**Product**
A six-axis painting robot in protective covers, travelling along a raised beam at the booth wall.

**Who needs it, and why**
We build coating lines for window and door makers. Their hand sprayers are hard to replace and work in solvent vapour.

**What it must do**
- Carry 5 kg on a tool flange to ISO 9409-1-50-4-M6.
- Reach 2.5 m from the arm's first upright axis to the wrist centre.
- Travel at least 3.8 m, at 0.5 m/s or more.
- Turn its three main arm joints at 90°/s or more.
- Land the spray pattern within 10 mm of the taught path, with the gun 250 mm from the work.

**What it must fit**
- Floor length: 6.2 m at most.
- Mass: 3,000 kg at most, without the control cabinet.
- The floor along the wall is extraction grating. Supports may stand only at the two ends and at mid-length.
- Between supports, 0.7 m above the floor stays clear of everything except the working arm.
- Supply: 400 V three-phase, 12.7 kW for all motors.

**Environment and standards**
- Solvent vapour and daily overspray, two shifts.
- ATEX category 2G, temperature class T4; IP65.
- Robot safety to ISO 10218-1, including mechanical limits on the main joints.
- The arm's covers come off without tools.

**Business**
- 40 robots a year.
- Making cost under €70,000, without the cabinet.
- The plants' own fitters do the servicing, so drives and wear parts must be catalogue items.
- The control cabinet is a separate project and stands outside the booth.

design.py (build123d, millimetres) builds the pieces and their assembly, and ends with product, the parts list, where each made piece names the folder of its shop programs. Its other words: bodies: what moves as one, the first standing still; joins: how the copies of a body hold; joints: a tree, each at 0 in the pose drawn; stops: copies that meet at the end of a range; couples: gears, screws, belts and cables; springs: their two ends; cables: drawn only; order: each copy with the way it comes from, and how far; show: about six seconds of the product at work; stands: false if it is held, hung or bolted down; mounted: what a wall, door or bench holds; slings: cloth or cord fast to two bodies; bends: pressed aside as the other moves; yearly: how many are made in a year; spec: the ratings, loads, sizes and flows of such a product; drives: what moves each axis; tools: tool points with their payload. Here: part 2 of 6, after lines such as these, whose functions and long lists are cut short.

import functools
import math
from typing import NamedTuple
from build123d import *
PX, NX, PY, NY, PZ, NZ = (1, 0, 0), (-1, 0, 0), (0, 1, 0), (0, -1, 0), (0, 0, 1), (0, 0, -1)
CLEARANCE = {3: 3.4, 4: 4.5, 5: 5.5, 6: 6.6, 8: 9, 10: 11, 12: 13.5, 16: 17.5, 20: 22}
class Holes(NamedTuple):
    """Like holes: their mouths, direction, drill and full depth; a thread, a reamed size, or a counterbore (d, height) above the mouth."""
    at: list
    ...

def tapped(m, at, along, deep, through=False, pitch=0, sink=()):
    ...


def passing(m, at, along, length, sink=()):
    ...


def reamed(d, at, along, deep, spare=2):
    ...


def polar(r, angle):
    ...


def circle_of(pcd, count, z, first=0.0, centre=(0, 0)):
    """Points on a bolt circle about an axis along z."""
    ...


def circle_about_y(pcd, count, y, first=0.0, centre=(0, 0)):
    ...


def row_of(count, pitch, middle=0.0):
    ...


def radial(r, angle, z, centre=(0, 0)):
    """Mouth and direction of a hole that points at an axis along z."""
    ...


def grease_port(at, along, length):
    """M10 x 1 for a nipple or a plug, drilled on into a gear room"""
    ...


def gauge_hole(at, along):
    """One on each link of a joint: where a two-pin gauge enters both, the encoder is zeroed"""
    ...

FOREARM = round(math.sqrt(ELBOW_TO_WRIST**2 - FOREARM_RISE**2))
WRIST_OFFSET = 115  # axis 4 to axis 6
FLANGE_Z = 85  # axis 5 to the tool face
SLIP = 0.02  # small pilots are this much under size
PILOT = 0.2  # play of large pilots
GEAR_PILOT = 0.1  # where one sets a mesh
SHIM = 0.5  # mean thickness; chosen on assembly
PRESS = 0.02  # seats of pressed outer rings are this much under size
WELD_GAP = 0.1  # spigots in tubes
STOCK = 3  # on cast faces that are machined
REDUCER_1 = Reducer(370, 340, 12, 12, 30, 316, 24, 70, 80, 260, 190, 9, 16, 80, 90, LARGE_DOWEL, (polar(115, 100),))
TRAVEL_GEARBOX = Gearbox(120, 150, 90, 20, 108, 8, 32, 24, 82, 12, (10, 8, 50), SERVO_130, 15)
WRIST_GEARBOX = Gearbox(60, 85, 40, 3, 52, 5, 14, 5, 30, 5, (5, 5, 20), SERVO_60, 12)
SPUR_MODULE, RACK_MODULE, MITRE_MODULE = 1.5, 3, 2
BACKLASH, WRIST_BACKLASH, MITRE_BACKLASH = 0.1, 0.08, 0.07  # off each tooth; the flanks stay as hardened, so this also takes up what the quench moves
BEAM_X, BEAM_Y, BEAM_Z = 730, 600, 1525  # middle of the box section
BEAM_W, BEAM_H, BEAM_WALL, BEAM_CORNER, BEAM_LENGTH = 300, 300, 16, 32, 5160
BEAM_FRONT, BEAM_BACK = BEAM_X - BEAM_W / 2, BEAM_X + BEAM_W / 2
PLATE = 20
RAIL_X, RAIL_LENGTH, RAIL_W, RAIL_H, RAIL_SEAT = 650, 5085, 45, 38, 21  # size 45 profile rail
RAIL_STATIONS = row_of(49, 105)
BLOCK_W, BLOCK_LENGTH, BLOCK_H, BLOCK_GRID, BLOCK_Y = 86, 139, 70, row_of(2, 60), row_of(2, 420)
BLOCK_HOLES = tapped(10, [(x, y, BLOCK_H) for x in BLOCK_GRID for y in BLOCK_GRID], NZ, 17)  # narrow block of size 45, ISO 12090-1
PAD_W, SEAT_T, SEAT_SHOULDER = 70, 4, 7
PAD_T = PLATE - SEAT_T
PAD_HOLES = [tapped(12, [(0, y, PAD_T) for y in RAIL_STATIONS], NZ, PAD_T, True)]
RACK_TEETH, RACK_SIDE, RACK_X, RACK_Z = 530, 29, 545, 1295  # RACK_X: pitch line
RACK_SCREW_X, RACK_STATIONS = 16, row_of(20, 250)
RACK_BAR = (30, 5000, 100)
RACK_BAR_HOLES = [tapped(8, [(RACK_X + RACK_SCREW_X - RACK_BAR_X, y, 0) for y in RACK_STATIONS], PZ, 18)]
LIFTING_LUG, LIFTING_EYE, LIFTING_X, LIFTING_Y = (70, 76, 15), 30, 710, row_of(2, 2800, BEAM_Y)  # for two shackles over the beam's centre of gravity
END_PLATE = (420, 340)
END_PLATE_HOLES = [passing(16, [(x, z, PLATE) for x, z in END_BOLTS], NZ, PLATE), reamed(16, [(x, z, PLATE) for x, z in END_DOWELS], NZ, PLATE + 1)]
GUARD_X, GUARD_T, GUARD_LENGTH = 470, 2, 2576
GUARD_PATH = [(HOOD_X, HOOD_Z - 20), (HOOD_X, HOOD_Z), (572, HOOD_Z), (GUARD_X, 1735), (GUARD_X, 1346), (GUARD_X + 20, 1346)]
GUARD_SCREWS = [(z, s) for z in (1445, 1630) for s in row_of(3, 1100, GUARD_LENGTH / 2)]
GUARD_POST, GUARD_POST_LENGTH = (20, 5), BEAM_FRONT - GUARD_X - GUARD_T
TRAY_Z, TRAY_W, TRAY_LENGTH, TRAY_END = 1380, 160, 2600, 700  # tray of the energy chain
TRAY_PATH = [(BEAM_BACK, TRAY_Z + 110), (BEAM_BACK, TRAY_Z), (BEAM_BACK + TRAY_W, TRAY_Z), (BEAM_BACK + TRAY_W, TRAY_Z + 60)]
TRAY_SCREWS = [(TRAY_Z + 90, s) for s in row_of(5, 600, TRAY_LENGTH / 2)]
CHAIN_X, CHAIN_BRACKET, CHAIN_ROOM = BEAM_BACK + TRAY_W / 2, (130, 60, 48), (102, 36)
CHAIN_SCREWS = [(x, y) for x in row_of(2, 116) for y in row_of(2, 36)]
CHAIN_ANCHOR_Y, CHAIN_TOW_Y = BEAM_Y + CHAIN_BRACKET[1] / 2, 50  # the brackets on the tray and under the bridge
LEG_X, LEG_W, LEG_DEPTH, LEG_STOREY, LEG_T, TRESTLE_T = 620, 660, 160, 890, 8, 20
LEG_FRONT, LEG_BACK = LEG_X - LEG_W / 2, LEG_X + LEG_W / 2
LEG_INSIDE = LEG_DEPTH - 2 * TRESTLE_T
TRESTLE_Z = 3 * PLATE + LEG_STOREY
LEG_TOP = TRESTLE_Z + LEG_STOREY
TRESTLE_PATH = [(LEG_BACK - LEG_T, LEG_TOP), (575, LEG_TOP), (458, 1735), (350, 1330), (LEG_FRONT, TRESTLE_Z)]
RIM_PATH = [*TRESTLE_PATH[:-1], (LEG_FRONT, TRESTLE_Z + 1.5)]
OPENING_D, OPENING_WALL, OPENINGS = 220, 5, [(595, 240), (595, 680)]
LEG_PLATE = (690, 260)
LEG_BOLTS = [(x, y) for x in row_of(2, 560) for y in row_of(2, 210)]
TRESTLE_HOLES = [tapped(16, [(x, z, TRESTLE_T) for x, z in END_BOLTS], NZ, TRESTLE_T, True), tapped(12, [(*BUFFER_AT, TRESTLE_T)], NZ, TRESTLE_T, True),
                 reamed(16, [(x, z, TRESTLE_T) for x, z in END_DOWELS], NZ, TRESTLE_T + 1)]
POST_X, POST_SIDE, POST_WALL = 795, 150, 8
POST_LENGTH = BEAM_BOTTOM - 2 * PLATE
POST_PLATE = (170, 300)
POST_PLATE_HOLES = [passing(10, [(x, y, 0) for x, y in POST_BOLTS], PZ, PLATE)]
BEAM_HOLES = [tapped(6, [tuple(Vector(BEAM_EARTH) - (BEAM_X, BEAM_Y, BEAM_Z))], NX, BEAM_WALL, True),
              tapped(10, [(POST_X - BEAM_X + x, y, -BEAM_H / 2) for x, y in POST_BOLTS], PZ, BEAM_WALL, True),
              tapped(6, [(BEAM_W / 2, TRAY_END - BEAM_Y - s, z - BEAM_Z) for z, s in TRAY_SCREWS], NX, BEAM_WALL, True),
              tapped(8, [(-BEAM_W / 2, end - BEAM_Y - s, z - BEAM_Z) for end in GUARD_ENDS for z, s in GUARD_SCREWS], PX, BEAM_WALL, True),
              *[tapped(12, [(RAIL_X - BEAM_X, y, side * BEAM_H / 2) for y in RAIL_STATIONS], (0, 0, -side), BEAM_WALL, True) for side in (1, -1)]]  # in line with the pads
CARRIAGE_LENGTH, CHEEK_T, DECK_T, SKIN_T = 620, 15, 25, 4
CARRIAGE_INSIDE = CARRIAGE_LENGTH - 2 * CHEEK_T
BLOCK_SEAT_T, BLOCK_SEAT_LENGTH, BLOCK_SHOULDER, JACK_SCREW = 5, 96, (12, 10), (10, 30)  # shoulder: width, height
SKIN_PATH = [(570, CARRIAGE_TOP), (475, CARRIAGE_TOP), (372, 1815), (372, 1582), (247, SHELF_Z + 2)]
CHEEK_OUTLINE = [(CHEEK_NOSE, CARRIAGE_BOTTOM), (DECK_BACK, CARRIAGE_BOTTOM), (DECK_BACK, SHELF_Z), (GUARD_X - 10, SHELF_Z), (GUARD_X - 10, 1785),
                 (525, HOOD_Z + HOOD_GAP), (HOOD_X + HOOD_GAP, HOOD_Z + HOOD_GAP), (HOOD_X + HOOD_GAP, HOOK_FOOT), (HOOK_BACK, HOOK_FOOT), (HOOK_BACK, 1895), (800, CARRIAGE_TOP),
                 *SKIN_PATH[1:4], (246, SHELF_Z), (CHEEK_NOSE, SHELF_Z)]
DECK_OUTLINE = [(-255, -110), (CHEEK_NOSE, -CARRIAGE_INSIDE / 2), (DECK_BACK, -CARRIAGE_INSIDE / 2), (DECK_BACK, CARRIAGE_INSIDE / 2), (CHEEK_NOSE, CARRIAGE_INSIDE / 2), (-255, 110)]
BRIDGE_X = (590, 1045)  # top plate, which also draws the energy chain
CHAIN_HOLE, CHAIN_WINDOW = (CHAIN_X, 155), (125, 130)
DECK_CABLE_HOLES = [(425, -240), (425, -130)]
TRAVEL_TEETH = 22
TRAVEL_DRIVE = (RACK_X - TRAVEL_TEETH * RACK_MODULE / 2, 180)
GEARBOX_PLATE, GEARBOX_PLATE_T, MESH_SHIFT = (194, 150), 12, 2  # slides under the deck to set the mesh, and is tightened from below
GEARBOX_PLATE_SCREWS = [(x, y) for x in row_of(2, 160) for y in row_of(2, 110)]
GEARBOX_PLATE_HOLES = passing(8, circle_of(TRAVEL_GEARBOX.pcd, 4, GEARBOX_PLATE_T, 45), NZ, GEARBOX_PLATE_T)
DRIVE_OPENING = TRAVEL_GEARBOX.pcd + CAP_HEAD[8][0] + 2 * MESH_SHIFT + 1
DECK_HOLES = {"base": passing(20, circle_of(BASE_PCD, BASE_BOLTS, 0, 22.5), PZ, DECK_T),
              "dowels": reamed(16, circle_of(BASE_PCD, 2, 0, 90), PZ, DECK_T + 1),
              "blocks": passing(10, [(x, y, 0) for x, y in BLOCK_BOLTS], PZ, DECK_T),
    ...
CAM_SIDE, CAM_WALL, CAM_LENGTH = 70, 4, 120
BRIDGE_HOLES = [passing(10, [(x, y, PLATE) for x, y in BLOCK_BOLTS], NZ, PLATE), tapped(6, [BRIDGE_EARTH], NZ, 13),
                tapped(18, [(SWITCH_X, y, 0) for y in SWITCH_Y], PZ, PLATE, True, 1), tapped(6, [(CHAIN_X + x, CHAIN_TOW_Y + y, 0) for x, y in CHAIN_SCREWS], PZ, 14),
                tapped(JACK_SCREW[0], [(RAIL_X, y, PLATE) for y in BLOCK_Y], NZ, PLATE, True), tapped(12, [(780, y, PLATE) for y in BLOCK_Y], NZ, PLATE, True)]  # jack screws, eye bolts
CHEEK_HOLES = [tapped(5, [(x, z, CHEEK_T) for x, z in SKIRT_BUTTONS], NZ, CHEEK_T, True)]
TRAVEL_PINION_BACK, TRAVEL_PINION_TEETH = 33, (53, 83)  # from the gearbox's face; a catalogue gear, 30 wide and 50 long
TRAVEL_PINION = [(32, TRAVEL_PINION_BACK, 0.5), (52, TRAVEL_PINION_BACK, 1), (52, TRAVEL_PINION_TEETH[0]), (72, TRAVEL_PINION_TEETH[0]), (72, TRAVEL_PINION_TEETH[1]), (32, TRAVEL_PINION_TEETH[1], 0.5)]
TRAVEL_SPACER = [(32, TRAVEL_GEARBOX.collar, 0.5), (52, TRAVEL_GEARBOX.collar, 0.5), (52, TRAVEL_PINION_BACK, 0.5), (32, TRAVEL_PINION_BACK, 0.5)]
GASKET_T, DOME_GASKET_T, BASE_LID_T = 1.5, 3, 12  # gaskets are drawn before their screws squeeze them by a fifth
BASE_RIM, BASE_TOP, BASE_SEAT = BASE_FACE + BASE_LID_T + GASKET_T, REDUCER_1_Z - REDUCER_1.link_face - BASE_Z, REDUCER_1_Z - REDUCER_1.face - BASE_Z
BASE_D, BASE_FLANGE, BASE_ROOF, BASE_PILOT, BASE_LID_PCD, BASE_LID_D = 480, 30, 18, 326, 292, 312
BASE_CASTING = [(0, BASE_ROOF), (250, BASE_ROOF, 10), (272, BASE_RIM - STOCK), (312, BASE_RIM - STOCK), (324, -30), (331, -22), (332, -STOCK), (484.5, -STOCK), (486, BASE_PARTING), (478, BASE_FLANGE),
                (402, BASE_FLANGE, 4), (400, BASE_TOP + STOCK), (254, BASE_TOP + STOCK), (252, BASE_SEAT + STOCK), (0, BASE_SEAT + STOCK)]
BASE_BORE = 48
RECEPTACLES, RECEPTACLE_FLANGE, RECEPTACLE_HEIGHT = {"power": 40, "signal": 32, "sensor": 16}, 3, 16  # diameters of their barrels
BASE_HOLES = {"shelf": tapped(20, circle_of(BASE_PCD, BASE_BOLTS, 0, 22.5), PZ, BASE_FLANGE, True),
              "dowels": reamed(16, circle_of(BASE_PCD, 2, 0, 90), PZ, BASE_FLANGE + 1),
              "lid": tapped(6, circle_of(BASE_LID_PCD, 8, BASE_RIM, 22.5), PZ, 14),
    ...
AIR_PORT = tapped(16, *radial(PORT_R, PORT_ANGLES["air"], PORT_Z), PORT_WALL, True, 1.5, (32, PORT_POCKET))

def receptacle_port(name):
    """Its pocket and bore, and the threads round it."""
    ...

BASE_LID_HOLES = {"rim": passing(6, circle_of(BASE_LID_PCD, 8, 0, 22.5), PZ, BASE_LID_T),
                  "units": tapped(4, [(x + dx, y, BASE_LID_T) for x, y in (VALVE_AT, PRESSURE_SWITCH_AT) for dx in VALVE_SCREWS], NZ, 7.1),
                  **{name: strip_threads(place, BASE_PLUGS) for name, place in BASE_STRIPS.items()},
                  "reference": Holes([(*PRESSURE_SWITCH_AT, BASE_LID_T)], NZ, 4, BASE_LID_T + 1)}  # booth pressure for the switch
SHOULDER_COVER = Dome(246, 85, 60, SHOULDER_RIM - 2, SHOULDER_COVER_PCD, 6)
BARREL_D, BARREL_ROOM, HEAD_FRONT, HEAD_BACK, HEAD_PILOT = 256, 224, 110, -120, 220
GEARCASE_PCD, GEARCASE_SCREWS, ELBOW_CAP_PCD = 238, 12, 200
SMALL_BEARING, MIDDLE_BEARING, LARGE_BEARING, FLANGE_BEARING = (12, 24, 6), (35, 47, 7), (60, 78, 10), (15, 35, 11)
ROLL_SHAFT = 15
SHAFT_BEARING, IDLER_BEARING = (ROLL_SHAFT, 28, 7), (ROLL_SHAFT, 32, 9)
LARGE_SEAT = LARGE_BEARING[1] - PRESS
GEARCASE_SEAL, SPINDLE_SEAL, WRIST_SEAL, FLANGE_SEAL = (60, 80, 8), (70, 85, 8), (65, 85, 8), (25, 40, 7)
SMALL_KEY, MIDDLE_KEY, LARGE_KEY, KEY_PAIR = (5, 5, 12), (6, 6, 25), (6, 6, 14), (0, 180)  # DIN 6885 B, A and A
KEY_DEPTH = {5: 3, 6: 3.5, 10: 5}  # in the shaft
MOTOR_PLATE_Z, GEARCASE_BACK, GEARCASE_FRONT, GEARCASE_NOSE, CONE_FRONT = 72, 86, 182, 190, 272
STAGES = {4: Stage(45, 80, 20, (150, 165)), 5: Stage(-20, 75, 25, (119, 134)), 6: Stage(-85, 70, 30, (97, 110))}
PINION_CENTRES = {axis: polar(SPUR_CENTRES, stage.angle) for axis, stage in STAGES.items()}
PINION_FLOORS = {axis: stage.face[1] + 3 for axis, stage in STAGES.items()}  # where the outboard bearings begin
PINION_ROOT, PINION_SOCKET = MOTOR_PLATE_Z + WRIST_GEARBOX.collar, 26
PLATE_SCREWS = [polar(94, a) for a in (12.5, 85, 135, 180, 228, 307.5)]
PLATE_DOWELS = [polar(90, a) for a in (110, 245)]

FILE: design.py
MOTOR_PLATE_HOLES = {"rim": passing(6, [(x, y, GEARCASE_BACK) for x, y in PLATE_SCREWS], NZ, GEARCASE_BACK - MOTOR_PLATE_Z),
                     "dowels": reamed(6, [(x, y, GEARCASE_BACK) for x, y in PLATE_DOWELS], NZ, 8),
                     "gearboxes": passing(5, [p for axis, stage in STAGES.items() for p in circle_of(WRIST_GEARBOX.pcd, 4, GEARCASE_BACK - 6, stage.angle + 45, PINION_CENTRES[axis])], NZ, 8, (9.5, 6))}
REAR_BEARING_Z, CONE_PILOT, CONE_PCD, CONE_SCREWS, POCKET_SEAT = 168, 140, 176, 10, 12
CONE_FIRST = STAGES[4].angle + 180 / CONE_SCREWS
GEARCASE = [(130, GEARCASE_BACK, 1), (210, GEARCASE_BACK, 1), (210, HEAD_FRONT - 7), (HEAD_PILOT - PILOT, HEAD_FRONT - 7, 1), (HEAD_PILOT - PILOT, HEAD_FRONT), (BARREL_D, HEAD_FRONT, 1),
            (BARREL_D, 126), (236, 156), (208, GEARCASE_FRONT), (CONE_PILOT - GEAR_PILOT, GEARCASE_FRONT), (CONE_PILOT - GEAR_PILOT, GEARCASE_FRONT + 4, 1), (96, GEARCASE_FRONT + 4),
            (96, GEARCASE_NOSE, 1), (GEARCASE_SEAL[1], GEARCASE_NOSE, 0.8), (GEARCASE_SEAL[1], GEARCASE_NOSE - GEARCASE_SEAL[2]), (73, GEARCASE_NOSE - GEARCASE_SEAL[2]),
            (73, REAR_BEARING_Z + LARGE_BEARING[2]), (LARGE_BEARING[1], REAR_BEARING_Z + LARGE_BEARING[2]), (LARGE_BEARING[1], REAR_BEARING_Z, 0.5), (130, REAR_BEARING_Z)]
GEARCASE_HOLES = {"head": passing(8, circle_of(GEARCASE_PCD, GEARCASE_SCREWS, HEAD_FRONT + POCKET_SEAT, 15), NZ, POCKET_SEAT, (20, 56)),
                  "cone": tapped(8, circle_of(CONE_PCD, CONE_SCREWS, GEARCASE_FRONT, CONE_FIRST), NZ, 16),
                  "plate": tapped(6, [(x, y, GEARCASE_BACK) for x, y in PLATE_SCREWS], PZ, 14),
                  "dowels": reamed(6, [(x, y, GEARCASE_BACK) for x, y in PLATE_DOWELS], PZ, 9),
                  **{name: grease_port(*radial(BARREL_D / 2, angle, HEAD_FRONT + 8), 64) for name, angle in (("grease in", 120), ("grease out", 180))},
                  "clip": tapped(6, *radial(BARREL_D / 2, 30, HEAD_FRONT + 8), 13), "earth": tapped(6, *radial(BARREL_D / 2, 60, HEAD_FRONT + 8), 11)}
FOREARM_TUBE, OUTER_TUBE, MIDDLE_TUBE, INNER_TUBE = (100, 3), (55, 3), (35, 3), (22, 4)  # diameter, wall
MIDDLE_SPRING, INNER_SPRING = 2.5, 1.5  # fitted heights: at the rear they take up the welded lengths, and draw each shaft back onto its front shim
MIDDLE_BORE, MIDDLE_HUB, HUB_ROOM = MIDDLE_BEARING[0] - PRESS, 47, (49, 11)  # the gears of axis 5 are pressed on, and their hubs reach into the outer shaft
SOCKET = 25  # how far tubes and their ends overlap; each weldment is straightened, and then its seats are ground in line
CONE = [(CONE_PILOT, GEARCASE_FRONT, 1), (204, GEARCASE_FRONT, 1), (204, 196), (114, 262), (114, CONE_FRONT, 2), (FOREARM_TUBE[0] + WELD_GAP, CONE_FRONT, 0.5),
        (FOREARM_TUBE[0] + WELD_GAP, CONE_FRONT - SOCKET), (90, CONE_FRONT - SOCKET), (90, 240), (CONE_PILOT - 4, 200), (CONE_PILOT - 4, GEARCASE_FRONT + 8), (CONE_PILOT, GEARCASE_FRONT + 8)]
CONE_SLOPE, CONE_CLIP_ANGLE = Vector(CONE[3][0] / 2 - CONE[2][0] / 2, 0, CONE[3][1] - CONE[2][1]), 9
CONE_CLIP = Plane(Rot(0, 0, CONE_CLIP_ANGLE) * Plane(origin=Vector(CONE[2][0] / 2, 0, CONE[2][1]) + 0.45 * CONE_SLOPE, x_dir=NY, z_dir=Vector(PY).cross(CONE_SLOPE)).location)
CONE_HOLES = [passing(8, circle_of(CONE_PCD, CONE_SCREWS, GEARCASE_FRONT + POCKET_SEAT, CONE_FIRST), NZ, POCKET_SEAT, (20, 40)),
              tapped(6, [tuple(CONE_CLIP.origin)], tuple(-CONE_CLIP.z_dir), 10)]
# The nose and the spindle are measured from the wrist centre.
NOSE_FRONT, NOSE_BACK, FRONT_BEARING_Z = -100, -145, -120
NOSE = [(84, NOSE_BACK - SOCKET), (94 - WELD_GAP, NOSE_BACK - SOCKET, 1), (94 - WELD_GAP, NOSE_BACK), (104, NOSE_BACK, 1), (104, NOSE_FRONT, 1), (SPINDLE_SEAL[1], NOSE_FRONT, 1),
        (SPINDLE_SEAL[1], NOSE_FRONT - SPINDLE_SEAL[2]), (LARGE_SEAT, NOSE_FRONT - SPINDLE_SEAL[2], 0.5), (LARGE_SEAT, FRONT_BEARING_Z), (73, FRONT_BEARING_Z), (73, -128), (84, -134)]
SPINDLE_FRONT, NECK_Z, SPINDLE_BACK, NECK_BORE, NECK_SCREW_Z = -56, -74, -150, 76, -65
SPINDLE_SEAT = SPINDLE_FRONT - HUB_ROOM[1]
SPINDLE = [(42, SPINDLE_BACK - SOCKET), (49 - WELD_GAP, SPINDLE_BACK - SOCKET, 1), (49 - WELD_GAP, SPINDLE_BACK), (55, SPINDLE_BACK), (55, -123), (60, -123, 1), (60, FRONT_BEARING_Z + 10),
           (65, FRONT_BEARING_Z + 10), (65, -108), (70, -108, 1), (70, -98), (104, -98, 1), (104, NECK_Z, 1), (NECK_BORE - SLIP, NECK_Z), (NECK_BORE - SLIP, SPINDLE_FRONT, 1),
           (HUB_ROOM[0], SPINDLE_FRONT, 0.5), (HUB_ROOM[0], SPINDLE_SEAT), (47, SPINDLE_SEAT, 0.3), (47, SPINDLE_SEAT - 7 - SHIM), (42, SPINDLE_SEAT - 7 - SHIM)]
NECK_ANGLES = [0, 60, 120, 180, 240, 300]
SPINDLE_HOLES = [tapped(5, [(*polar(NECK_BORE / 2, a), NECK_SCREW_Z)], (*polar(-1, a), 0), 8) for a in NECK_ANGLES]
OUTER_END_Z, OUTER_END_FRONT, OUTER_KEY_Z, NUT_THREAD = 138, 205, 160.2, (60, 2)
OUTER_SEAT, OUTER_LAND = OUTER_END_Z + HUB_ROOM[1], GEARCASE_NOSE + 2
OUTER_END = [(HUB_ROOM[0], OUTER_END_Z, 0.5), (60, OUTER_END_Z, 1.5), (60, 149), (57, 149), (57, 153), (60, 153), (60, OUTER_LAND, 1), (55, OUTER_LAND), (55, OUTER_END_FRONT),
             (49 - WELD_GAP, OUTER_END_FRONT), (49 - WELD_GAP, OUTER_END_FRONT + SOCKET, 1), (42, OUTER_END_FRONT + SOCKET), (42, OUTER_SEAT + 7 + MIDDLE_SPRING),
             (47, OUTER_SEAT + 7 + MIDDLE_SPRING), (47, OUTER_SEAT, 0.3), (HUB_ROOM[0], OUTER_SEAT)]
# The middle and the inner shaft have the same end piece at both ends, measured from its tip.
MIDDLE_BACK, MIDDLE_FRONT, MIDDLE_END_LENGTH, CIRCLIP_Z, MIDDLE_KEY_Z = 112, -30, 60, 3, 24
MIDDLE_END = [(SHAFT_BEARING[1], 0, 0.3), (35, 0, 0.5), (35, CIRCLIP_Z - 0.1), (33, CIRCLIP_Z - 0.1), (33, CIRCLIP_Z + 1.5), (35, CIRCLIP_Z + 1.5), (35, MIDDLE_END_LENGTH),  # groove DIN 471
              (29 - WELD_GAP, MIDDLE_END_LENGTH), (29 - WELD_GAP, MIDDLE_END_LENGTH + SOCKET, 1), (24, MIDDLE_END_LENGTH + SOCKET), (24, SHAFT_BEARING[2] + INNER_SPRING),
              (SHAFT_BEARING[1], SHAFT_BEARING[2] + INNER_SPRING)]
INNER_BACK, INNER_FRONT, INNER_END_LENGTH = 97.5, -15.5, 40  # the weld lies in a chamfer and is dressed flush
INNER_END = [(0, 0), (ROLL_SHAFT, 0, 0.5), (ROLL_SHAFT, 21.5), (18.5, 21.5), (18.5, 30), (22, 34), (22, INNER_END_LENGTH, 1.5), (14 - WELD_GAP, INNER_END_LENGTH),
             (14 - WELD_GAP, INNER_END_LENGTH + SOCKET, 1), (0, INNER_END_LENGTH + SOCKET)]
END_THREAD = tapped(5, [(0, 0, 0)], PZ, 11)
TUBE_SPANS = {"forearm": (CONE_FRONT - SOCKET, FOREARM + NOSE_BACK), "outer": (OUTER_END_FRONT, FOREARM + SPINDLE_BACK),
              "middle": (MIDDLE_BACK + MIDDLE_END_LENGTH, FOREARM + MIDDLE_FRONT - MIDDLE_END_LENGTH), "inner": (INNER_BACK + INNER_END_LENGTH, FOREARM + INNER_FRONT - INNER_END_LENGTH)}
WHEELS = {4: [(60, 150, 0.5), (123, 150), (123, 165), (68, 165), (68, REAR_BEARING_Z), (60, REAR_BEARING_Z, 0.5)],
          5: [(MIDDLE_BORE, 116.5, 0.3), (50, 116.5, 0.5), (50, 119), (115.5, 119), (115.5, 134), (MIDDLE_HUB, 134), (MIDDLE_HUB, OUTER_SEAT - 1, 0.5), (39, OUTER_SEAT - 1), (39, OUTER_SEAT),
              (MIDDLE_BORE, OUTER_SEAT, 0.3)],
          6: [(ROLL_SHAFT, 97, 0.3), (108, 97), (108, 110), (19, 110), (19, MIDDLE_BACK), (ROLL_SHAFT, MIDDLE_BACK, 0.3)]}
WHEEL_KEYS = {4: LARGE_KEY, 5: MIDDLE_KEY, 6: SMALL_KEY}


def pinion_outline(axis):
    stage, floor = STAGES[axis], PINION_FLOORS[axis]
    tip, (back, front) = SPUR_MODULE * (stage.pinion + 2), stage.face
    return [(0, PINION_ROOT), (25, PINION_ROOT, 0.5), (25, back - 1), (tip, back - 1), (tip, front + 1), (15, front + 1), (15, floor), (12, floor), (12, floor + 6, 0.5), (0, floor + 6)]


PINION_BORE = Holes([(0, 0, PINION_ROOT)], PZ, 13.75, PINION_SOCKET + 1, deep=PINION_SOCKET, ream=WRIST_GEARBOX.shaft)
PINION_RELIEF = (20, PINION_ROOT + 1.5 * WRIST_GEARBOX.shaft, PINION_ROOT + PINION_SOCKET)  # undercut, in which the keyway and the grinding wheel run out: diameter, from, to


# ================================================================ wrist: origin where axes 4 and 5 cross, y along axis 5
class Mitre(NamedTuple):
    """Straight mitre gear: the apex is the origin, the hub lies toward +z."""
    teeth: int
    face: float
    front: float
    back: float


LARGE_MITRE, TILT_MITRE, SMALL_MITRE = Mitre(36, 9, 34.5, 40), Mitre(36, 9, 30, 40), Mitre(19, 8, 15, 22)
MITRE_HUB = 30  # to the bearing; a shim behind each roll mitre sets its mesh


def mitre_rim(g):
    """From the front recess over the tips of the teeth to the back."""
    r, step = g.teeth * MITRE_MODULE / 2, MITRE_MODULE / math.sqrt(2)
    small = 1 - g.face / (r * math.sqrt(2))
    return [(2 * (2 * r * small - g.front), g.front), (2 * (r + step) * small, (r - step) * small), (2 * (r + step), r - step), (2 * (2 * r - g.back), g.back)]


TILT_BEARINGS, TILT_FACE, TILT_PILOT, TILT_PCD = (42, 56), 66, 42, 50
IDLER_BEARINGS = (MITRE_HUB, WRIST_OFFSET - MITRE_HUB - IDLER_BEARING[2])
DRIVE_MITRE = [(MIDDLE_BORE, LARGE_MITRE.front, 0.3), *mitre_rim(LARGE_MITRE), (MIDDLE_HUB, LARGE_MITRE.back), (MIDDLE_HUB, -SPINDLE_SEAT - 1, 0.5), (39, -SPINDLE_SEAT - 1), (39, -SPINDLE_SEAT),
               (MIDDLE_BORE, -SPINDLE_SEAT, 0.3)]
TILT_SHAFT = [(32, TILT_MITRE.front, 0.3), *mitre_rim(TILT_MITRE), (64, TILT_BEARINGS[0]), (60, TILT_BEARINGS[0]), (60, TILT_FACE, 0.5), (TILT_PILOT - SLIP, TILT_FACE),
              (TILT_PILOT - SLIP, IDLER_BEARINGS[1] + 9, 1), (32, IDLER_BEARINGS[1] + 9, 0.3), (32, IDLER_BEARINGS[1]), (27, IDLER_BEARINGS[1]), (27, MITRE_HUB + 9), (32, MITRE_HUB + 9)]
TILT_SHAFT_HOLES = [passing(4, circle_of(TILT_PCD, 6, TILT_MITRE.front), PZ, TILT_FACE - TILT_MITRE.front), Holes(circle_of(TILT_PCD, 1, TILT_FACE, 90), NZ, 4.1, 7)]
ROLL_MITRE = [(ROLL_SHAFT, SMALL_MITRE.front, 0.3), *mitre_rim(SMALL_MITRE), (26, SMALL_MITRE.back), (26, MITRE_HUB - SHIM, 1), (ROLL_SHAFT, MITRE_HUB - SHIM, 0.3)]
IDLER_LENGTH = WRIST_OFFSET + 2 * INNER_FRONT
IDLER_SEAT = MITRE_HUB + IDLER_BEARING[2] + INNER_FRONT
IDLER_SHOULDER = IDLER_SEAT + 10
IDLER = [(0, 0), (ROLL_SHAFT, 0, 0.5), (ROLL_SHAFT, IDLER_SHOULDER), (20, IDLER_SHOULDER), (20, IDLER_LENGTH - IDLER_SEAT), (ROLL_SHAFT, IDLER_LENGTH - IDLER_SEAT), (ROLL_SHAFT, IDLER_LENGTH, 0.5),
         (0, IDLER_LENGTH)]


def preload_spacer(low, high):
    """Between the inner rings of an angular-contact pair; it is ground to the measured stack, less 0.015 of preload."""
    return [(15.25, low), (20, low, 0.3), (20, high, 0.3), (15.25, high)]


IDLER_SPACER = preload_spacer(IDLER_SEAT, IDLER_SHOULDER)
IDLER_HOLES = [END_THREAD, tapped(5, [(0, 0, IDLER_LENGTH)], NZ, 11)]
WRIST_D, NECK_D, WRIST_CAP_Y, WRIST_END_Y, WRIST_ROOM, WRIST_CAP_PCD = 100, 96, -51, 75, 80, 90
TILT_SHIMS = (TILT_BEARINGS[0] + LARGE_BEARING[2], TILT_BEARINGS[1] - SHIM)  # the first sets the mesh, the second the preload
LEAD_IN = 0.8  # for the O-rings
WRIST_BORES = [(WRIST_ROOM, WRIST_CAP_Y, TILT_BEARINGS[0] - 1), (LARGE_SEAT, TILT_BEARINGS[0] - 1, TILT_SHIMS[0] + SHIM), (73, TILT_SHIMS[0] + SHIM, TILT_SHIMS[1]),
               (LARGE_SEAT, TILT_SHIMS[1], WRIST_END_Y - WRIST_SEAL[2]), (WRIST_SEAL[1], WRIST_END_Y - WRIST_SEAL[2], WRIST_END_Y)]  # diameter, from, to
WRIST_CAP_THREADS = tapped(4, circle_about_y(WRIST_CAP_PCD, 6, WRIST_CAP_Y), PY, 9.5)
NECK_HOLES = [passing(5, [(*polar(44, a), NECK_SCREW_Z)], (*polar(-1, a), 0), 7, (9.5, 5)) for a in NECK_ANGLES]
NOSE_GAUGE = gauge_hole(*radial(52, 0, FRONT_BEARING_Z - 4))
WRIST_GAUGES = [gauge_hole(*radial(NECK_D / 2, 0, -48)), gauge_hole([(WRIST_D / 2, sum(TILT_SHIMS) / 2, 0)], NX)]  # axes 4 and 5
# The second body: origin where axes 5 and 6 cross, z along axis 6.
HAND_D, HAND_HUB, HAND_BACK, HAND_FRONT, HAND_ROOM, HAND_CAP_PCD = 74, 70, -38, 68, 46, 60
HAND_FACE, HAND_LAND, ROLL_BEARINGS = TILT_FACE - WRIST_OFFSET, 11, (MITRE_HUB, 49)
FLANGE_SPACER = preload_spacer(MITRE_HUB + FLANGE_BEARING[2], ROLL_BEARINGS[1])
HAND_BORES = [(HAND_ROOM, HAND_BACK, MITRE_HUB), (FLANGE_BEARING[1], MITRE_HUB, MITRE_HUB + 11), (30, MITRE_HUB + 11, ROLL_BEARINGS[1]),
              (FLANGE_BEARING[1], ROLL_BEARINGS[1], HAND_FRONT - FLANGE_SEAL[2]), (FLANGE_SEAL[1], HAND_FRONT - FLANGE_SEAL[2], HAND_FRONT)]
HAND_HOLES = {"hub": tapped(4, circle_about_y(TILT_PCD, 6, HAND_FACE), PY, 11), "dowel": reamed(4, circle_about_y(TILT_PCD, 1, HAND_FACE, -90), PY, 7),
              "cap": tapped(4, circle_of(HAND_CAP_PCD, 4, HAND_BACK, 45), PZ, 10),
              "gauge 5": gauge_hole([(HAND_HUB / 2, -30, 0)], NX), "gauge 6": gauge_hole(*radial(HAND_D / 2, 180, 58))}
CAP_T, CAP_RING, CAP_RING_Z = 4, 2, -3.5  # O-ring cord and its place on the spigot


def cap_outline(od, bore):
    spigot, floor, half = bore - 3 * SLIP, bore - 1.6 * CAP_RING, 1.325
    return [(0, -7), (spigot, -7, 0.8), (spigot, CAP_RING_Z - half), (floor, CAP_RING_Z - half), (floor, CAP_RING_Z + half), (spigot, CAP_RING_Z + half), (spigot, 0), (od, 0), (od, CAP_T, 1),
            (bore, CAP_T), (bore - 16, CAP_T + 4), (0, CAP_T + 4)]


WRIST_CAP, WRIST_CAP_HOLES = cap_outline(WRIST_D, WRIST_ROOM), passing(4, circle_of(WRIST_CAP_PCD, 6, CAP_T), NZ, CAP_T)
HAND_CAP, HAND_CAP_HOLES = cap_outline(HAND_D, HAND_ROOM), passing(4, circle_of(HAND_CAP_PCD, 4, CAP_T, 45), NZ, CAP_T)
FLANGE_D, FLANGE_PCD, FLANGE_PILOT = 63, 50, 31.5  # ISO 9409-1-50-4-M6
TOOL_FLANGE = [(0, -INNER_FRONT), (ROLL_SHAFT, -INNER_FRONT, 0.5), (ROLL_SHAFT, 60), (20, 60), (20, 61), (25, 61, 0.8), (25, 70), (FLANGE_D, 70, 1), (FLANGE_D, FLANGE_Z, 1),
               (FLANGE_PILOT, FLANGE_Z, 0.5), (FLANGE_PILOT, FLANGE_Z - 6), (0, FLANGE_Z - 6)]
FLANGE_HOLES = {"tool": tapped(6, circle_of(FLANGE_PCD, 4, FLANGE_Z, 45), NZ, 15, True), "dowel": reamed(6, circle_of(FLANGE_PCD, 1, FLANGE_Z), NZ, 8), "end": tapped(5, [(0, 0, -INNER_FRONT)], PZ, 11),
                "gauge": gauge_hole(*radial(FLANGE_D / 2, 180, FLANGE_Z - 7.5))}

# ================================================================ gun, z = 0 on the tool flange
BRACKET_T, STEM_END = 8, 78
GUN_BRACKET = [(0, -5), (FLANGE_PILOT - SLIP, -5, 0.5), (FLANGE_PILOT - SLIP, 0), (FLANGE_D, 0, 0.5), (FLANGE_D, BRACKET_T, 0.5), (30, BRACKET_T), (25, 14), (25, STEM_END, 0.5), (0, STEM_END)]
STEM_SCREWS = row_of(2, 12)
BRACKET_HOLES = {"flange": passing(6, circle_of(FLANGE_PCD, 4, 0, 45), PZ, BRACKET_T), "dowel": reamed(6, circle_of(FLANGE_PCD, 1, 0), PZ, BRACKET_T + 1),
                 "stem": tapped(5, [(0, y, STEM_END) for y in STEM_SCREWS], NZ, 13)}
GUN_W, GUN_SEAT, GUN_PLATE_BOTTOM, GUN_PLATE_FRONT, GUN_PLATE_T = 64, -26, -44, 140, 10
GUN_PLATE = [(GUN_PLATE_BOTTOM, STEM_END), (13, STEM_END), (13, STEM_END + GUN_PLATE_T), (GUN_SEAT, STEM_END + GUN_PLATE_T), (GUN_SEAT, GUN_PLATE_FRONT), (GUN_PLATE_BOTTOM, GUN_PLATE_FRONT)]
GUN_PORTS, GUN_PORT_X, GUN_PORT_Z = row_of(4, 16), (GUN_SEAT + GUN_PLATE_BOTTOM) / 2, 120  # atomising air, paint, trigger, fan air
GUN_SCREWS = [(y, z) for y in row_of(2, 32) for z in row_of(2, 28, GUN_PORT_Z)]
PORT_RING, PORT_RECESS = (5, 1.5), (8, 1.15)  # an O-ring on each port, squeezed by 23%
GUN_PLATE_HOLES = {"stem": passing(5, [(0, y, STEM_END) for y in STEM_SCREWS], PZ, GUN_PLATE_T),
                   "ports": tapped(10, [(GUN_PORT_X, y, STEM_END) for y in GUN_PORTS], PZ, 9, pitch=1),
                   "ways": Holes([(GUN_PORT_X, y, STEM_END) for y in GUN_PORTS], PZ, 6, GUN_PORT_Z - STEM_END + 3),
                   "risers": Holes([(GUN_SEAT - PORT_RECESS[1], y, GUN_PORT_Z) for y in GUN_PORTS], NX, 4, 7, sink=PORT_RECESS),
                   "gun": passing(5, [(GUN_SEAT, y, z) for y, z in GUN_SCREWS], NX, GUN_SEAT - GUN_PLATE_BOTTOM),
                   "earth": tapped(6, [(GUN_PLATE_BOTTOM, 0, 132)], PX, 11)}  # its seat and the joint faces from gun to flange are left bare
GUN_THREADS = tapped(5, [(GUN_SEAT, y, z) for y, z in GUN_SCREWS], PX, 8.5)
HOLDER_T, HOLDER_W, HOLDER_Y, HOLDER_CLIP_Z = 2.5, 52, -32, 30  # with its clip it stays within 61 of axis 6, and so passes the forearm
HOLDER_PATH = [(HOLDER_Y, HOLDER_CLIP_Z + 9), (HOLDER_Y, BRACKET_T), (-10, BRACKET_T)]

# ================================================================ cloth covers
# Rows: z along the limb; the seams' x, low and high; x of the crown and its depth, near and far; fullness; height of the folds.
CLOTH_T, STRAP_T, CUFF, EASE = 0.5, 2, 6, 0.13
ARM_SLEEVE = [(2076, -450, -170, -308, 38, -308, 116, 4, 0), (2100, -450, -170, -308, 38, -308, 116, 4, 0), (2190, -456, -176, -314, 48, -314, 108, 4, 5),
              (2340, -454, -178, -313, 60, -313, 92, 4, 6), (2520, -430, -174, -302, 63, -302, 78, 4, 5), (2565, -400, -172, -285, 62, -285, 72, 4.5, 0),
              (2598, -400, -172, -285, 62, -285, 72, 4.5, 0)]
BASE_COVER = [(1317, -425, 232, -270, 485, -120, 175, 2.4, 4), (1400, -450, 232, -290, 520, -150, 185, 2.4, 16), (1530, -512, 216, -320, 560, -180, 190, 2.3, 14),
              (1660, -545, 212, -330, 580, -220, 190, 2.3, 14), (1770, -550, 210, -330, 575, -240, 190, 2.3, 10), (1848, -528, 10, -320, 550, -260, 185, 2.3, 6),
              (1888, -514, -95, -310, 370, -280, 170, 2.4, 9), (1945, -496, -140, -305, 150, -295, 148, 2.8, 15), (2030, -464, -166, -305, 55, -305, 122, 3.6, 5), ARM_SLEEVE[0]]
SKIRT = [(1095, -245, 245, 0, 0, -70, 225, 2.4, 12), (1125, -292, 292, 0, 0, -100, 285, 2.5, 16), (1160, -310, 310, 0, 0, -120, 325, 2.6, 16), (1190, -310, 310, 0, 0, -110, 348, 2.6, 16),
         (1250, -310, 310, 0, 0, -90, 382, 2.6, 14), (1300, -310, 310, 0, 0, -60, 404, 2.6, 0), (1315, -310, 310, 0, 0, -60, 404, 2.6, 0)]
FRONT_SLEEVE = [(1115, -56, 56, 0, 56, 0, 56, 2, 0), (1190, -62, 53, 0, 56, 0, 56, 2, 4), (1270, -62, 58, 0, 56, 0, 56, 2, 4), (1326, -50, 50, 0, 50, 0, 50, 2, 0), (1344, -50, 50, 0, 50, 0, 50, 2, 0)]
REAR_SLEEVE = [(276, -51, 82, 0, 51, 0, 51, 2.2, 0), (300, -51, 82, 0, 51, 0, 51, 2.2, 0), (345, -69, 96, 0, 60, 0, 60, 2.2, 5), (405, -76, 112, 0, 66, 0, 66, 2.1, 7),
               (560, -88, 102, 0, 66, 0, 66, 2.1, 7), (680, -93, 94, 0, 62, 0, 62, 2.1, 7), (780, -51, 84, 0, 52, 0, 52, 2.2, 0), (820, -51, 84, 0, 52, 0, 52, 2.2, 0),
               (920, -84, 86, 0, 62, 0, 62, 2.1, 7), (1030, -66, 90, 0, 60, 0, 60, 2.1, 6), (1115, -56, 93, 0, 56, 0, 56, 2, 0)]
ARM_HOSE = (-285, 196)  # where the paint hose leaves the arm's sleeve
CREASES, FOLD_LEAD = 22, 70  # round a panel; how slowly they wander along it
PIPING_D, PIPING = 5, [*[(station, 9) for station in range(13)], (13, 10), (13, 11), (13, 12), (12, 13), (11, 14), (10, 15), (9, 15)]  # corded seam round the bulge: station, crease


# ================================================================ features
def corners(outline):
    """A turned outline as points (radius, z), with its chamfers cut."""
    points, out = [Vector(row[0] / 2, row[1]) for row in outline], []
    for k, (row, p) in enumerate(zip(outline, points)):
        neighbours = (points[k - 1], points[(k + 1) % len(points)])
        out += [p + (q - p).normalized() * row[2] for q in neighbours] if len(row) > 2 else [p]
    return [(p.X, p.Y) for p in out]


def outline_face(points, plane=Plane.XY):
    with BuildSketch(plane, mode=Mode.PRIVATE) as sketch:
        with BuildLine():
            Polyline(*points, close=True)
        make_face()
    return sketch.sketch


def turned(outline):
    with BuildPart(mode=Mode.PRIVATE) as body:
        revolve(outline_face(corners(outline), Plane.XZ), Axis.Z)
    return body.part


def ring(bore, od, z0, z1):
    return turned([(bore, z0), (od, z0), (od, z1), (bore, z1)])


def toward(at, z_dir, x_dir=None):
    return Plane(origin=at, x_dir=x_dir, z_dir=z_dir).location


ALONG_Y, ALONG_X = toward((0, 0, 0), PY, PX), toward((0, 0, 0), PX, PY)


def drill(*patterns):
    """Cuts hole patterns into the part that is being built."""
    for h in patterns:
        wide, lift = h.thread or h.ream, h.sink[1] if h.sink else 0
        rows = [(0, -lift)] + ([(h.sink[0], -lift), (h.sink[0], 0)] if h.sink else [])
        rows += [(wide, 0), (wide, h.deep), (h.d, h.deep)] if wide else [(h.d, 0)]
        tool = turned(rows + [(h.d, h.depth), (0, h.depth + 0.3 * h.d)])
        add([toward(p, h.along) * tool for p in h.at], mode=Mode.SUBTRACT)


def key_shape(key, d, z, height=None):
    """A parallel key on the +x side of a shaft, or with a greater height its seat."""
    width, high, length = key
    with BuildPart(mode=Mode.PRIVATE) as body:
        with BuildSketch(Plane(origin=(d / 2 - KEY_DEPTH[width], 0, z), x_dir=PZ, z_dir=PX)):
            SlotOverall(length, width)
        extrude(amount=height or high)
    return body.part


def keyway_top(key, d):
    return d / 2 - KEY_DEPTH[key[0]] + key[1] + 0.3


def keyway(key, d, z0, z1, angles=(0,)):
    with Locations(*[Location((0, 0, z0), angle) for angle in angles]):
        Box(keyway_top(key, d), key[0], z1 - z0, align=(Align.MIN, Align.CENTER, Align.MIN), mode=Mode.SUBTRACT)


def half_tooth(module, teeth, r, backlash):
    """Half the angle, in radians, of a 20 degree involute tooth at radius r."""
    pitch_r, alpha = module * teeth / 2, math.radians(20)
    beta = math.acos(min(1, pitch_r * math.cos(alpha) / r))
    return (math.pi * module / 2 - backlash) / (2 * pitch_r) + math.tan(alpha) - alpha - math.tan(beta) + beta


def spur_teeth(module, teeth, z0, z1, backlash=BACKLASH):
    """Cuts the gaps of a spur gear; a tooth points along +x."""
    pitch_r = module * teeth / 2
    root, tip = pitch_r - 1.25 * module, pitch_r + 1.1 * module
    start = max(root, pitch_r * math.cos(math.radians(20)))
    flank = [(r, math.degrees(math.pi / teeth - half_tooth(module, teeth, r, backlash))) for r in (start, (start + tip) / 2, tip)]
    with BuildSketch(Plane.XY.offset(z0), mode=Mode.PRIVATE) as gap:
        with BuildLine():
            for side in (1, -1):
                ThreePointArc(*[polar(r, side * a) for r, a in flank])
                if start > root:
                    Line(polar(root, side * flank[0][1]), polar(start, side * flank[0][1]))
            Line(polar(root, flank[0][1]), polar(root, -flank[0][1]))
            Polyline(polar(tip, flank[2][1]), (tip + module, 0), polar(tip, -flank[2][1]))
        make_face()
    cutter = extrude(gap.sketch, z1 - z0, dir=PZ, mode=Mode.PRIVATE)
    add([Rot(0, 0, (k + 0.5) * 360 / teeth) * cutter for k in range(teeth)], mode=Mode.SUBTRACT)


def mitre_gap(g):
    """One side of a gap on the back cone, as (height above the pitch cone, half width): the bottom, then three points up the flank."""
    teeth = g.teeth * math.sqrt(2)
    pitch_r, flank = MITRE_MODULE * teeth / 2, []
    low = max(pitch_r * math.cos(math.radians(20)), pitch_r - MITRE_MODULE)
    for r in (low, pitch_r, pitch_r + 1.3 * MITRE_MODULE):
        x, y = polar(r, math.degrees(math.pi / teeth - half_tooth(MITRE_MODULE, teeth, r, MITRE_BACKLASH)))
        flank.append((x - pitch_r, y))
    return [(flank[0][0] - flank[0][1], 0), *flank]


def back_cone(g):
    r = g.teeth * MITRE_MODULE / 2
    return Plane(origin=(r, 0, r), x_dir=(1, 0, -1), z_dir=(1, 0, 1))


def mitre_teeth(g):
    """Cuts the gaps, which have round roots and taper to the apex; a tooth points along +x."""
    bottom, *flank = mitre_gap(g)
    sections = []
    for size in (0.55, 1.1):
        with BuildSketch(back_cone(g).offset((size - 1) * back_cone(g).origin.length), mode=Mode.PRIVATE) as gap:
            with BuildLine():
                left, right = ([(x * size, side * y * size) for x, y in flank] for side in (1, -1))
                ThreePointArc(*left)
                Line(left[2], right[2])
                ThreePointArc(*right[::-1])
                ThreePointArc(right[0], (bottom[0] * size, 0), left[0])
            make_face()
        sections.append(gap.sketch)
    cutter = loft(sections, ruled=True, mode=Mode.PRIVATE)
    add([Rot(0, 0, (k + 0.5) * 360 / g.teeth) * cutter for k in range(g.teeth)], mode=Mode.SUBTRACT)


def bend_radius(t):
    return t if t < 3 else 1.5 * t


def folded(path, t, width):
    """Sheet bent along path; the metal lies on its left."""
    points = [Vector(p) for p in path]
    normals = [Vector(0, 0, 1).cross(b - a).normalized() for a, b in zip(points, points[1:])]
    inner = [p + (m + n) * (t / (1 + m.dot(n))) for p, m, n in zip(points, normals[:1] + normals, normals + normals[-1:])]
    with BuildPart(mode=Mode.PRIVATE) as sheet:
        with BuildSketch() as section:
            add(outline_face(points + inner[::-1]))
            for p, q, m, n in zip(points[1:], inner[1:], normals, normals[1:]):
                for corner, radius in zip((q, p) if m.cross(n).Z > 0 else (p, q), (bend_radius(t), bend_radius(t) + t)):
                    fillet(section.vertices().sort_by_distance(corner)[0], radius)
        extrude(amount=width, dir=PZ)
    return sheet.part


def turned_piece(outline, *patterns):
    with BuildPart() as piece:
        revolve(outline_face(corners(outline), Plane.XZ), Axis.Z)
        drill(*patterns)
    return piece.part


def blended(a, b, radius):
    """Two round bodies that cross, with a fillet where they meet."""
    with BuildPart(mode=Mode.PRIVATE) as body:
        add(a)
        add(b)
        fillet(body.edges().filter_by(GeomType.BSPLINE), radius)
    return body.part


def cut_circles(d, centres):
    with Locations(*[p[:2] for p in centres]):
        Circle(d / 2, mode=Mode.SUBTRACT)

# ================================================================ beam and legs
def make_beam():
    with BuildPart() as beam:
        with BuildSketch(Plane.XZ):
            RectangleRounded(BEAM_W, BEAM_H, BEAM_CORNER)
            RectangleRounded(BEAM_W - 2 * BEAM_WALL, BEAM_H - 2 * BEAM_WALL, BEAM_CORNER - BEAM_WALL, mode=Mode.SUBTRACT)
        extrude(amount=BEAM_LENGTH / 2, both=True)
        drill(*BEAM_HOLES)
    return beam.part


ON_FLOOR = (Align.CENTER, Align.CENTER, Align.MIN)


def make_rail_pad():
    with BuildPart() as pad:
        Box(PAD_W, RAIL_LENGTH, PAD_T, align=ON_FLOOR)
        drill(*PAD_HOLES)
    return pad.part


def make_rack_bar():
    with BuildPart() as bar:
        Box(*RACK_BAR, align=ON_FLOOR)
        drill(*RACK_BAR_HOLES)
    return bar.part


def cast_seat(low, shoulder, high, length, holes):
    """The seat lies on z = 0, and its shoulder stands on it at the +x side."""
    with BuildPart() as seat:
        extrude(outline_face([(low, -SEAT_T), (high, -SEAT_T), (high, SEAT_SHOULDER), (shoulder, SEAT_SHOULDER), (shoulder, 0), (low, 0)], Plane.XZ), length / 2, both=True)
        drill(holes)
    return seat.part


def make_rail_seat():
    return cast_seat(-PAD_W / 2, RAIL_W / 2, PAD_W / 2, RAIL_LENGTH, passing(12, [(0, y, 0) for y in RAIL_STATIONS], NZ, SEAT_T))


def make_rack_seat():
    back = BEAM_FRONT - RACK_X
    return cast_seat(back - RACK_BAR[0], RACK_SIDE - RACK_MODULE, back, RACK_BAR[1], passing(8, [(RACK_SCREW_X, y, 0) for y in RACK_STATIONS], NZ, SEAT_T))


def make_end_plate():
    with BuildPart() as plate:
        with BuildSketch():
            with Locations((BEAM_X, BEAM_Z)):
                RectangleRounded(*END_PLATE, 20)
                Circle(15, mode=Mode.SUBTRACT)  # vent
        extrude(amount=PLATE)
        drill(*END_PLATE_HOLES)
    return plate.part


def make_lifting_lug():
    width, height, t = LIFTING_LUG
    with BuildPart() as lug:
        with BuildSketch():
            Rectangle(width, height - width / 2, align=(Align.CENTER, Align.MIN))
            with Locations((0, height - width / 2)):
                Circle(width / 2)
                Circle(LIFTING_EYE / 2, mode=Mode.SUBTRACT)
        extrude(amount=t)
    return lug.part


def make_guard_post():
    return tube(GUARD_POST, GUARD_POST_LENGTH)


GUARD_HOLES = passing(8, [(GUARD_X, z, s) for z, s in GUARD_SCREWS], PX, GUARD_T)
TRAY_HOLES = passing(6, [(BEAM_BACK + GUARD_T, z, s) for z, s in TRAY_SCREWS], NX, GUARD_T)
TRAY_CHAIN_HOLES = passing(6, [(CHAIN_X + x, TRAY_Z, TRAY_END - CHAIN_ANCHOR_Y - y) for x, y in CHAIN_SCREWS], PY, GUARD_T)


def make_guard():
    with BuildPart() as guard:
        add(folded(GUARD_PATH, GUARD_T, GUARD_LENGTH))
        drill(GUARD_HOLES)
    return guard.part


def make_chain_tray():
    with BuildPart() as tray:
        add(folded(TRAY_PATH, GUARD_T, TRAY_LENGTH))
        drill(TRAY_HOLES, TRAY_CHAIN_HOLES)
    return tray.part


def make_leg_plate():
    with BuildPart() as plate:
        with BuildSketch():
            RectangleRounded(*LEG_PLATE, 15)
            cut_circles(18, LEG_BOLTS)
            Circle(15, mode=Mode.SUBTRACT)  # vent
        extrude(amount=PLATE)
    return plate.part


def make_riser_face():
    with BuildPart() as face:
        with BuildSketch():
            with Locations((LEG_X, PLATE + LEG_STOREY / 2)):
                Rectangle(LEG_W, LEG_STOREY)
            cut_circles(OPENING_D - 2 * OPENING_WALL, OPENINGS)
        extrude(amount=LEG_T)
    return face.part


def make_leg_side():
    with BuildPart() as side:
        with BuildSketch():
            Rectangle(LEG_INSIDE, LEG_STOREY, align=(Align.CENTER, Align.MIN))
        extrude(amount=LEG_T)
    return side.part


def tube(size, length):
    with BuildPart() as piece:
        with BuildSketch():
            Circle(size[0] / 2)
            Circle(size[0] / 2 - size[1], mode=Mode.SUBTRACT)
        extrude(amount=length)
    return piece.part


def make_riser_tube():
    return tube((OPENING_D, OPENING_WALL), LEG_INSIDE)


def trestle_plate(t, *patterns):
    with BuildPart() as face:
        extrude(outline_face([(LEG_BACK, TRESTLE_Z), (LEG_BACK, LEG_TOP), *TRESTLE_PATH[1:]]), t, dir=PZ)
        drill(*patterns)
    return face.part


def make_trestle_face():
    return trestle_plate(TRESTLE_T, *TRESTLE_HOLES)


def make_trestle_back():
    return trestle_plate(LEG_T)


def make_trestle_rim():
    return folded(RIM_PATH, LEG_T, LEG_INSIDE)


def square_tube(side, wall, length):
    with BuildPart() as piece:
        with BuildSketch():
            RectangleRounded(side, side, 2 * wall)
            RectangleRounded(side - 2 * wall, side - 2 * wall, wall, mode=Mode.SUBTRACT)
        extrude(amount=length)
    return piece.part


def make_post():
    return square_tube(POST_SIDE, POST_WALL, POST_LENGTH)


def make_switch_cam():
    return square_tube(CAM_SIDE, CAM_WALL, CAM_LENGTH)


def make_post_plate():
    with BuildPart() as plate:
        with BuildSketch():
            RectangleRounded(*POST_PLATE, 10)
            Circle(15, mode=Mode.SUBTRACT)  # vent
        extrude(amount=PLATE)
        drill(*POST_PLATE_HOLES)
    return plate.part


# ================================================================ carriage
def make_cheek():
    with BuildPart() as cheek:
        with BuildSketch() as outline:
            add(outline_face(CHEEK_OUTLINE))
            fillet(outline.vertices(), 10)
        extrude(amount=CHEEK_T)
        drill(*CHEEK_HOLES)
    return cheek.part


def make_deck():
    with BuildPart() as deck:
        with BuildSketch():
            add(outline_face(DECK_OUTLINE))
            Circle(BASE_PILOT / 2 + 1, mode=Mode.SUBTRACT)
            cut_circles(DRIVE_OPENING, [TRAVEL_DRIVE])
            cut_circles(56, DECK_CABLE_HOLES)
        extrude(amount=DECK_T)
        drill(*DECK_HOLES.values())
    return deck.part


def make_gearbox_plate():
    with BuildPart() as plate:
        with BuildSketch():
            RectangleRounded(*GEARBOX_PLATE, 10)
            Circle((TRAVEL_GEARBOX.pilot + 0.5) / 2, mode=Mode.SUBTRACT)
            with Locations(*GEARBOX_PLATE_SCREWS):
                SlotCenterToCenter(2 * MESH_SHIFT, CLEARANCE[12], mode=Mode.SUBTRACT)
        extrude(amount=GEARBOX_PLATE_T)
        drill(GEARBOX_PLATE_HOLES)
    return plate.part


def make_bridge():
    with BuildPart() as bridge:
        with BuildSketch():
            with Locations((sum(BRIDGE_X) / 2, 0)):
                RectangleRounded(BRIDGE_X[1] - BRIDGE_X[0], CARRIAGE_INSIDE, 10)
            with Locations(CHAIN_HOLE):
                RectangleRounded(*CHAIN_WINDOW, 10, mode=Mode.SUBTRACT)
        extrude(amount=PLATE)
        drill(*BRIDGE_HOLES)
    return bridge.part


def make_block_seat():
    """z = 0 on the block's top; a shoulder reaches down each of its sides."""
    width, height = BLOCK_SHOULDER
    with BuildPart() as seat:
        with Locations((0, 0, -height)):
            Box(BLOCK_W + 2 * width, BLOCK_SEAT_LENGTH, height + BLOCK_SEAT_T, align=ON_FLOOR)
            Box(BLOCK_W, BLOCK_SEAT_LENGTH, height, align=ON_FLOOR, mode=Mode.SUBTRACT)
        drill(passing(10, [(0, 0, 0), *[(x, y, 0) for x, y, _ in BLOCK_HOLES.at]], PZ, BLOCK_SEAT_T))
    return seat.part


def make_base_seat():
    with BuildPart() as seat:
        with BuildSketch():
            Circle(BASE_D / 2)
            Circle(BASE_PILOT / 2 + 1, mode=Mode.SUBTRACT)
            cut_circles(CLEARANCE[20], DECK_HOLES["base"].at)
            cut_circles(CLEARANCE[16], DECK_HOLES["dowels"].at)
        extrude(amount=SEAT_T)
    return seat.part


def make_carriage_skin():
    return folded(SKIN_PATH, SKIN_T, CARRIAGE_INSIDE)


def keyed_gear(outline, module, teeth, face, key, backlash=BACKLASH, keys=(0,)):
    """A spur gear whose outline starts and ends in its bore."""
    with BuildPart() as gear:
        add(turned(outline))
        spur_teeth(module, teeth, *face, backlash)
        keyway(key, outline[0][0], outline[0][1], outline[-1][1], keys)
    return gear.part


def make_travel_pinion():
    return keyed_gear(TRAVEL_PINION, RACK_MODULE, TRAVEL_TEETH, TRAVEL_PINION_TEETH, TRAVEL_GEARBOX.key)


def keyed_spacer(outline, key):
    """Behind a catalogue gear; its slot passes the shaft's key."""
    with BuildPart() as spacer:
        add(turned(outline))
        keyway(key, outline[0][0], outline[0][1], outline[-1][1])
    return spacer.part


def make_travel_spacer():
    return keyed_spacer(TRAVEL_SPACER, TRAVEL_GEARBOX.key)


# ================================================================ base and turret
def make_base():
    with BuildPart() as base:
        add(turned(BASE_CASTING))
        add(turned([(0, BASE_ROOF - 1), (BASE_BORE, BASE_ROOF - 1), (BASE_BORE, BASE_SEAT, 1), (REDUCER_1.output + PILOT, BASE_SEAT), (REDUCER_1.output + PILOT, BASE_TOP, 1), (420, BASE_TOP),
                    (420, BASE_TOP + 2 * STOCK), (0, BASE_TOP + 2 * STOCK)]), mode=Mode.SUBTRACT)  # reducer seat and cable way
        add(ring(BASE_PILOT, 500, -32, 0), mode=Mode.SUBTRACT)  # face and pilot for the shelf
        add(ring(BASE_D, 500, 0, BASE_FLANGE), mode=Mode.SUBTRACT)
        add(ring(0, 330, BASE_RIM - 2 * STOCK, BASE_RIM), mode=Mode.SUBTRACT)
        drill(*BASE_HOLES.values(), AIR_PORT, *[holes for name in RECEPTACLES for holes in receptacle_port(name)])
    return base.part


def make_base_lid():
    with BuildPart() as lid:
        Cylinder(BASE_LID_D / 2, BASE_LID_T, align=ON_FLOOR)
        drill(*BASE_LID_HOLES.values())
    return lid.part


def flat_ring(bore, od, t, holes):
    with BuildPart() as piece:
        with BuildSketch():
            Circle(od / 2)
            Circle(bore / 2, mode=Mode.SUBTRACT)
            cut_circles(holes.d, holes.at)
        extrude(amount=t)
    return piece.part


def make_base_gasket():
    return flat_ring(272, BASE_LID_D, GASKET_T, BASE_LID_HOLES["rim"])


def make_shoulder_gasket():
    return flat_ring(SHOULDER_COVER.d, SHOULDER_COVER.flange, DOME_GASKET_T, dome_holes(SHOULDER_COVER))
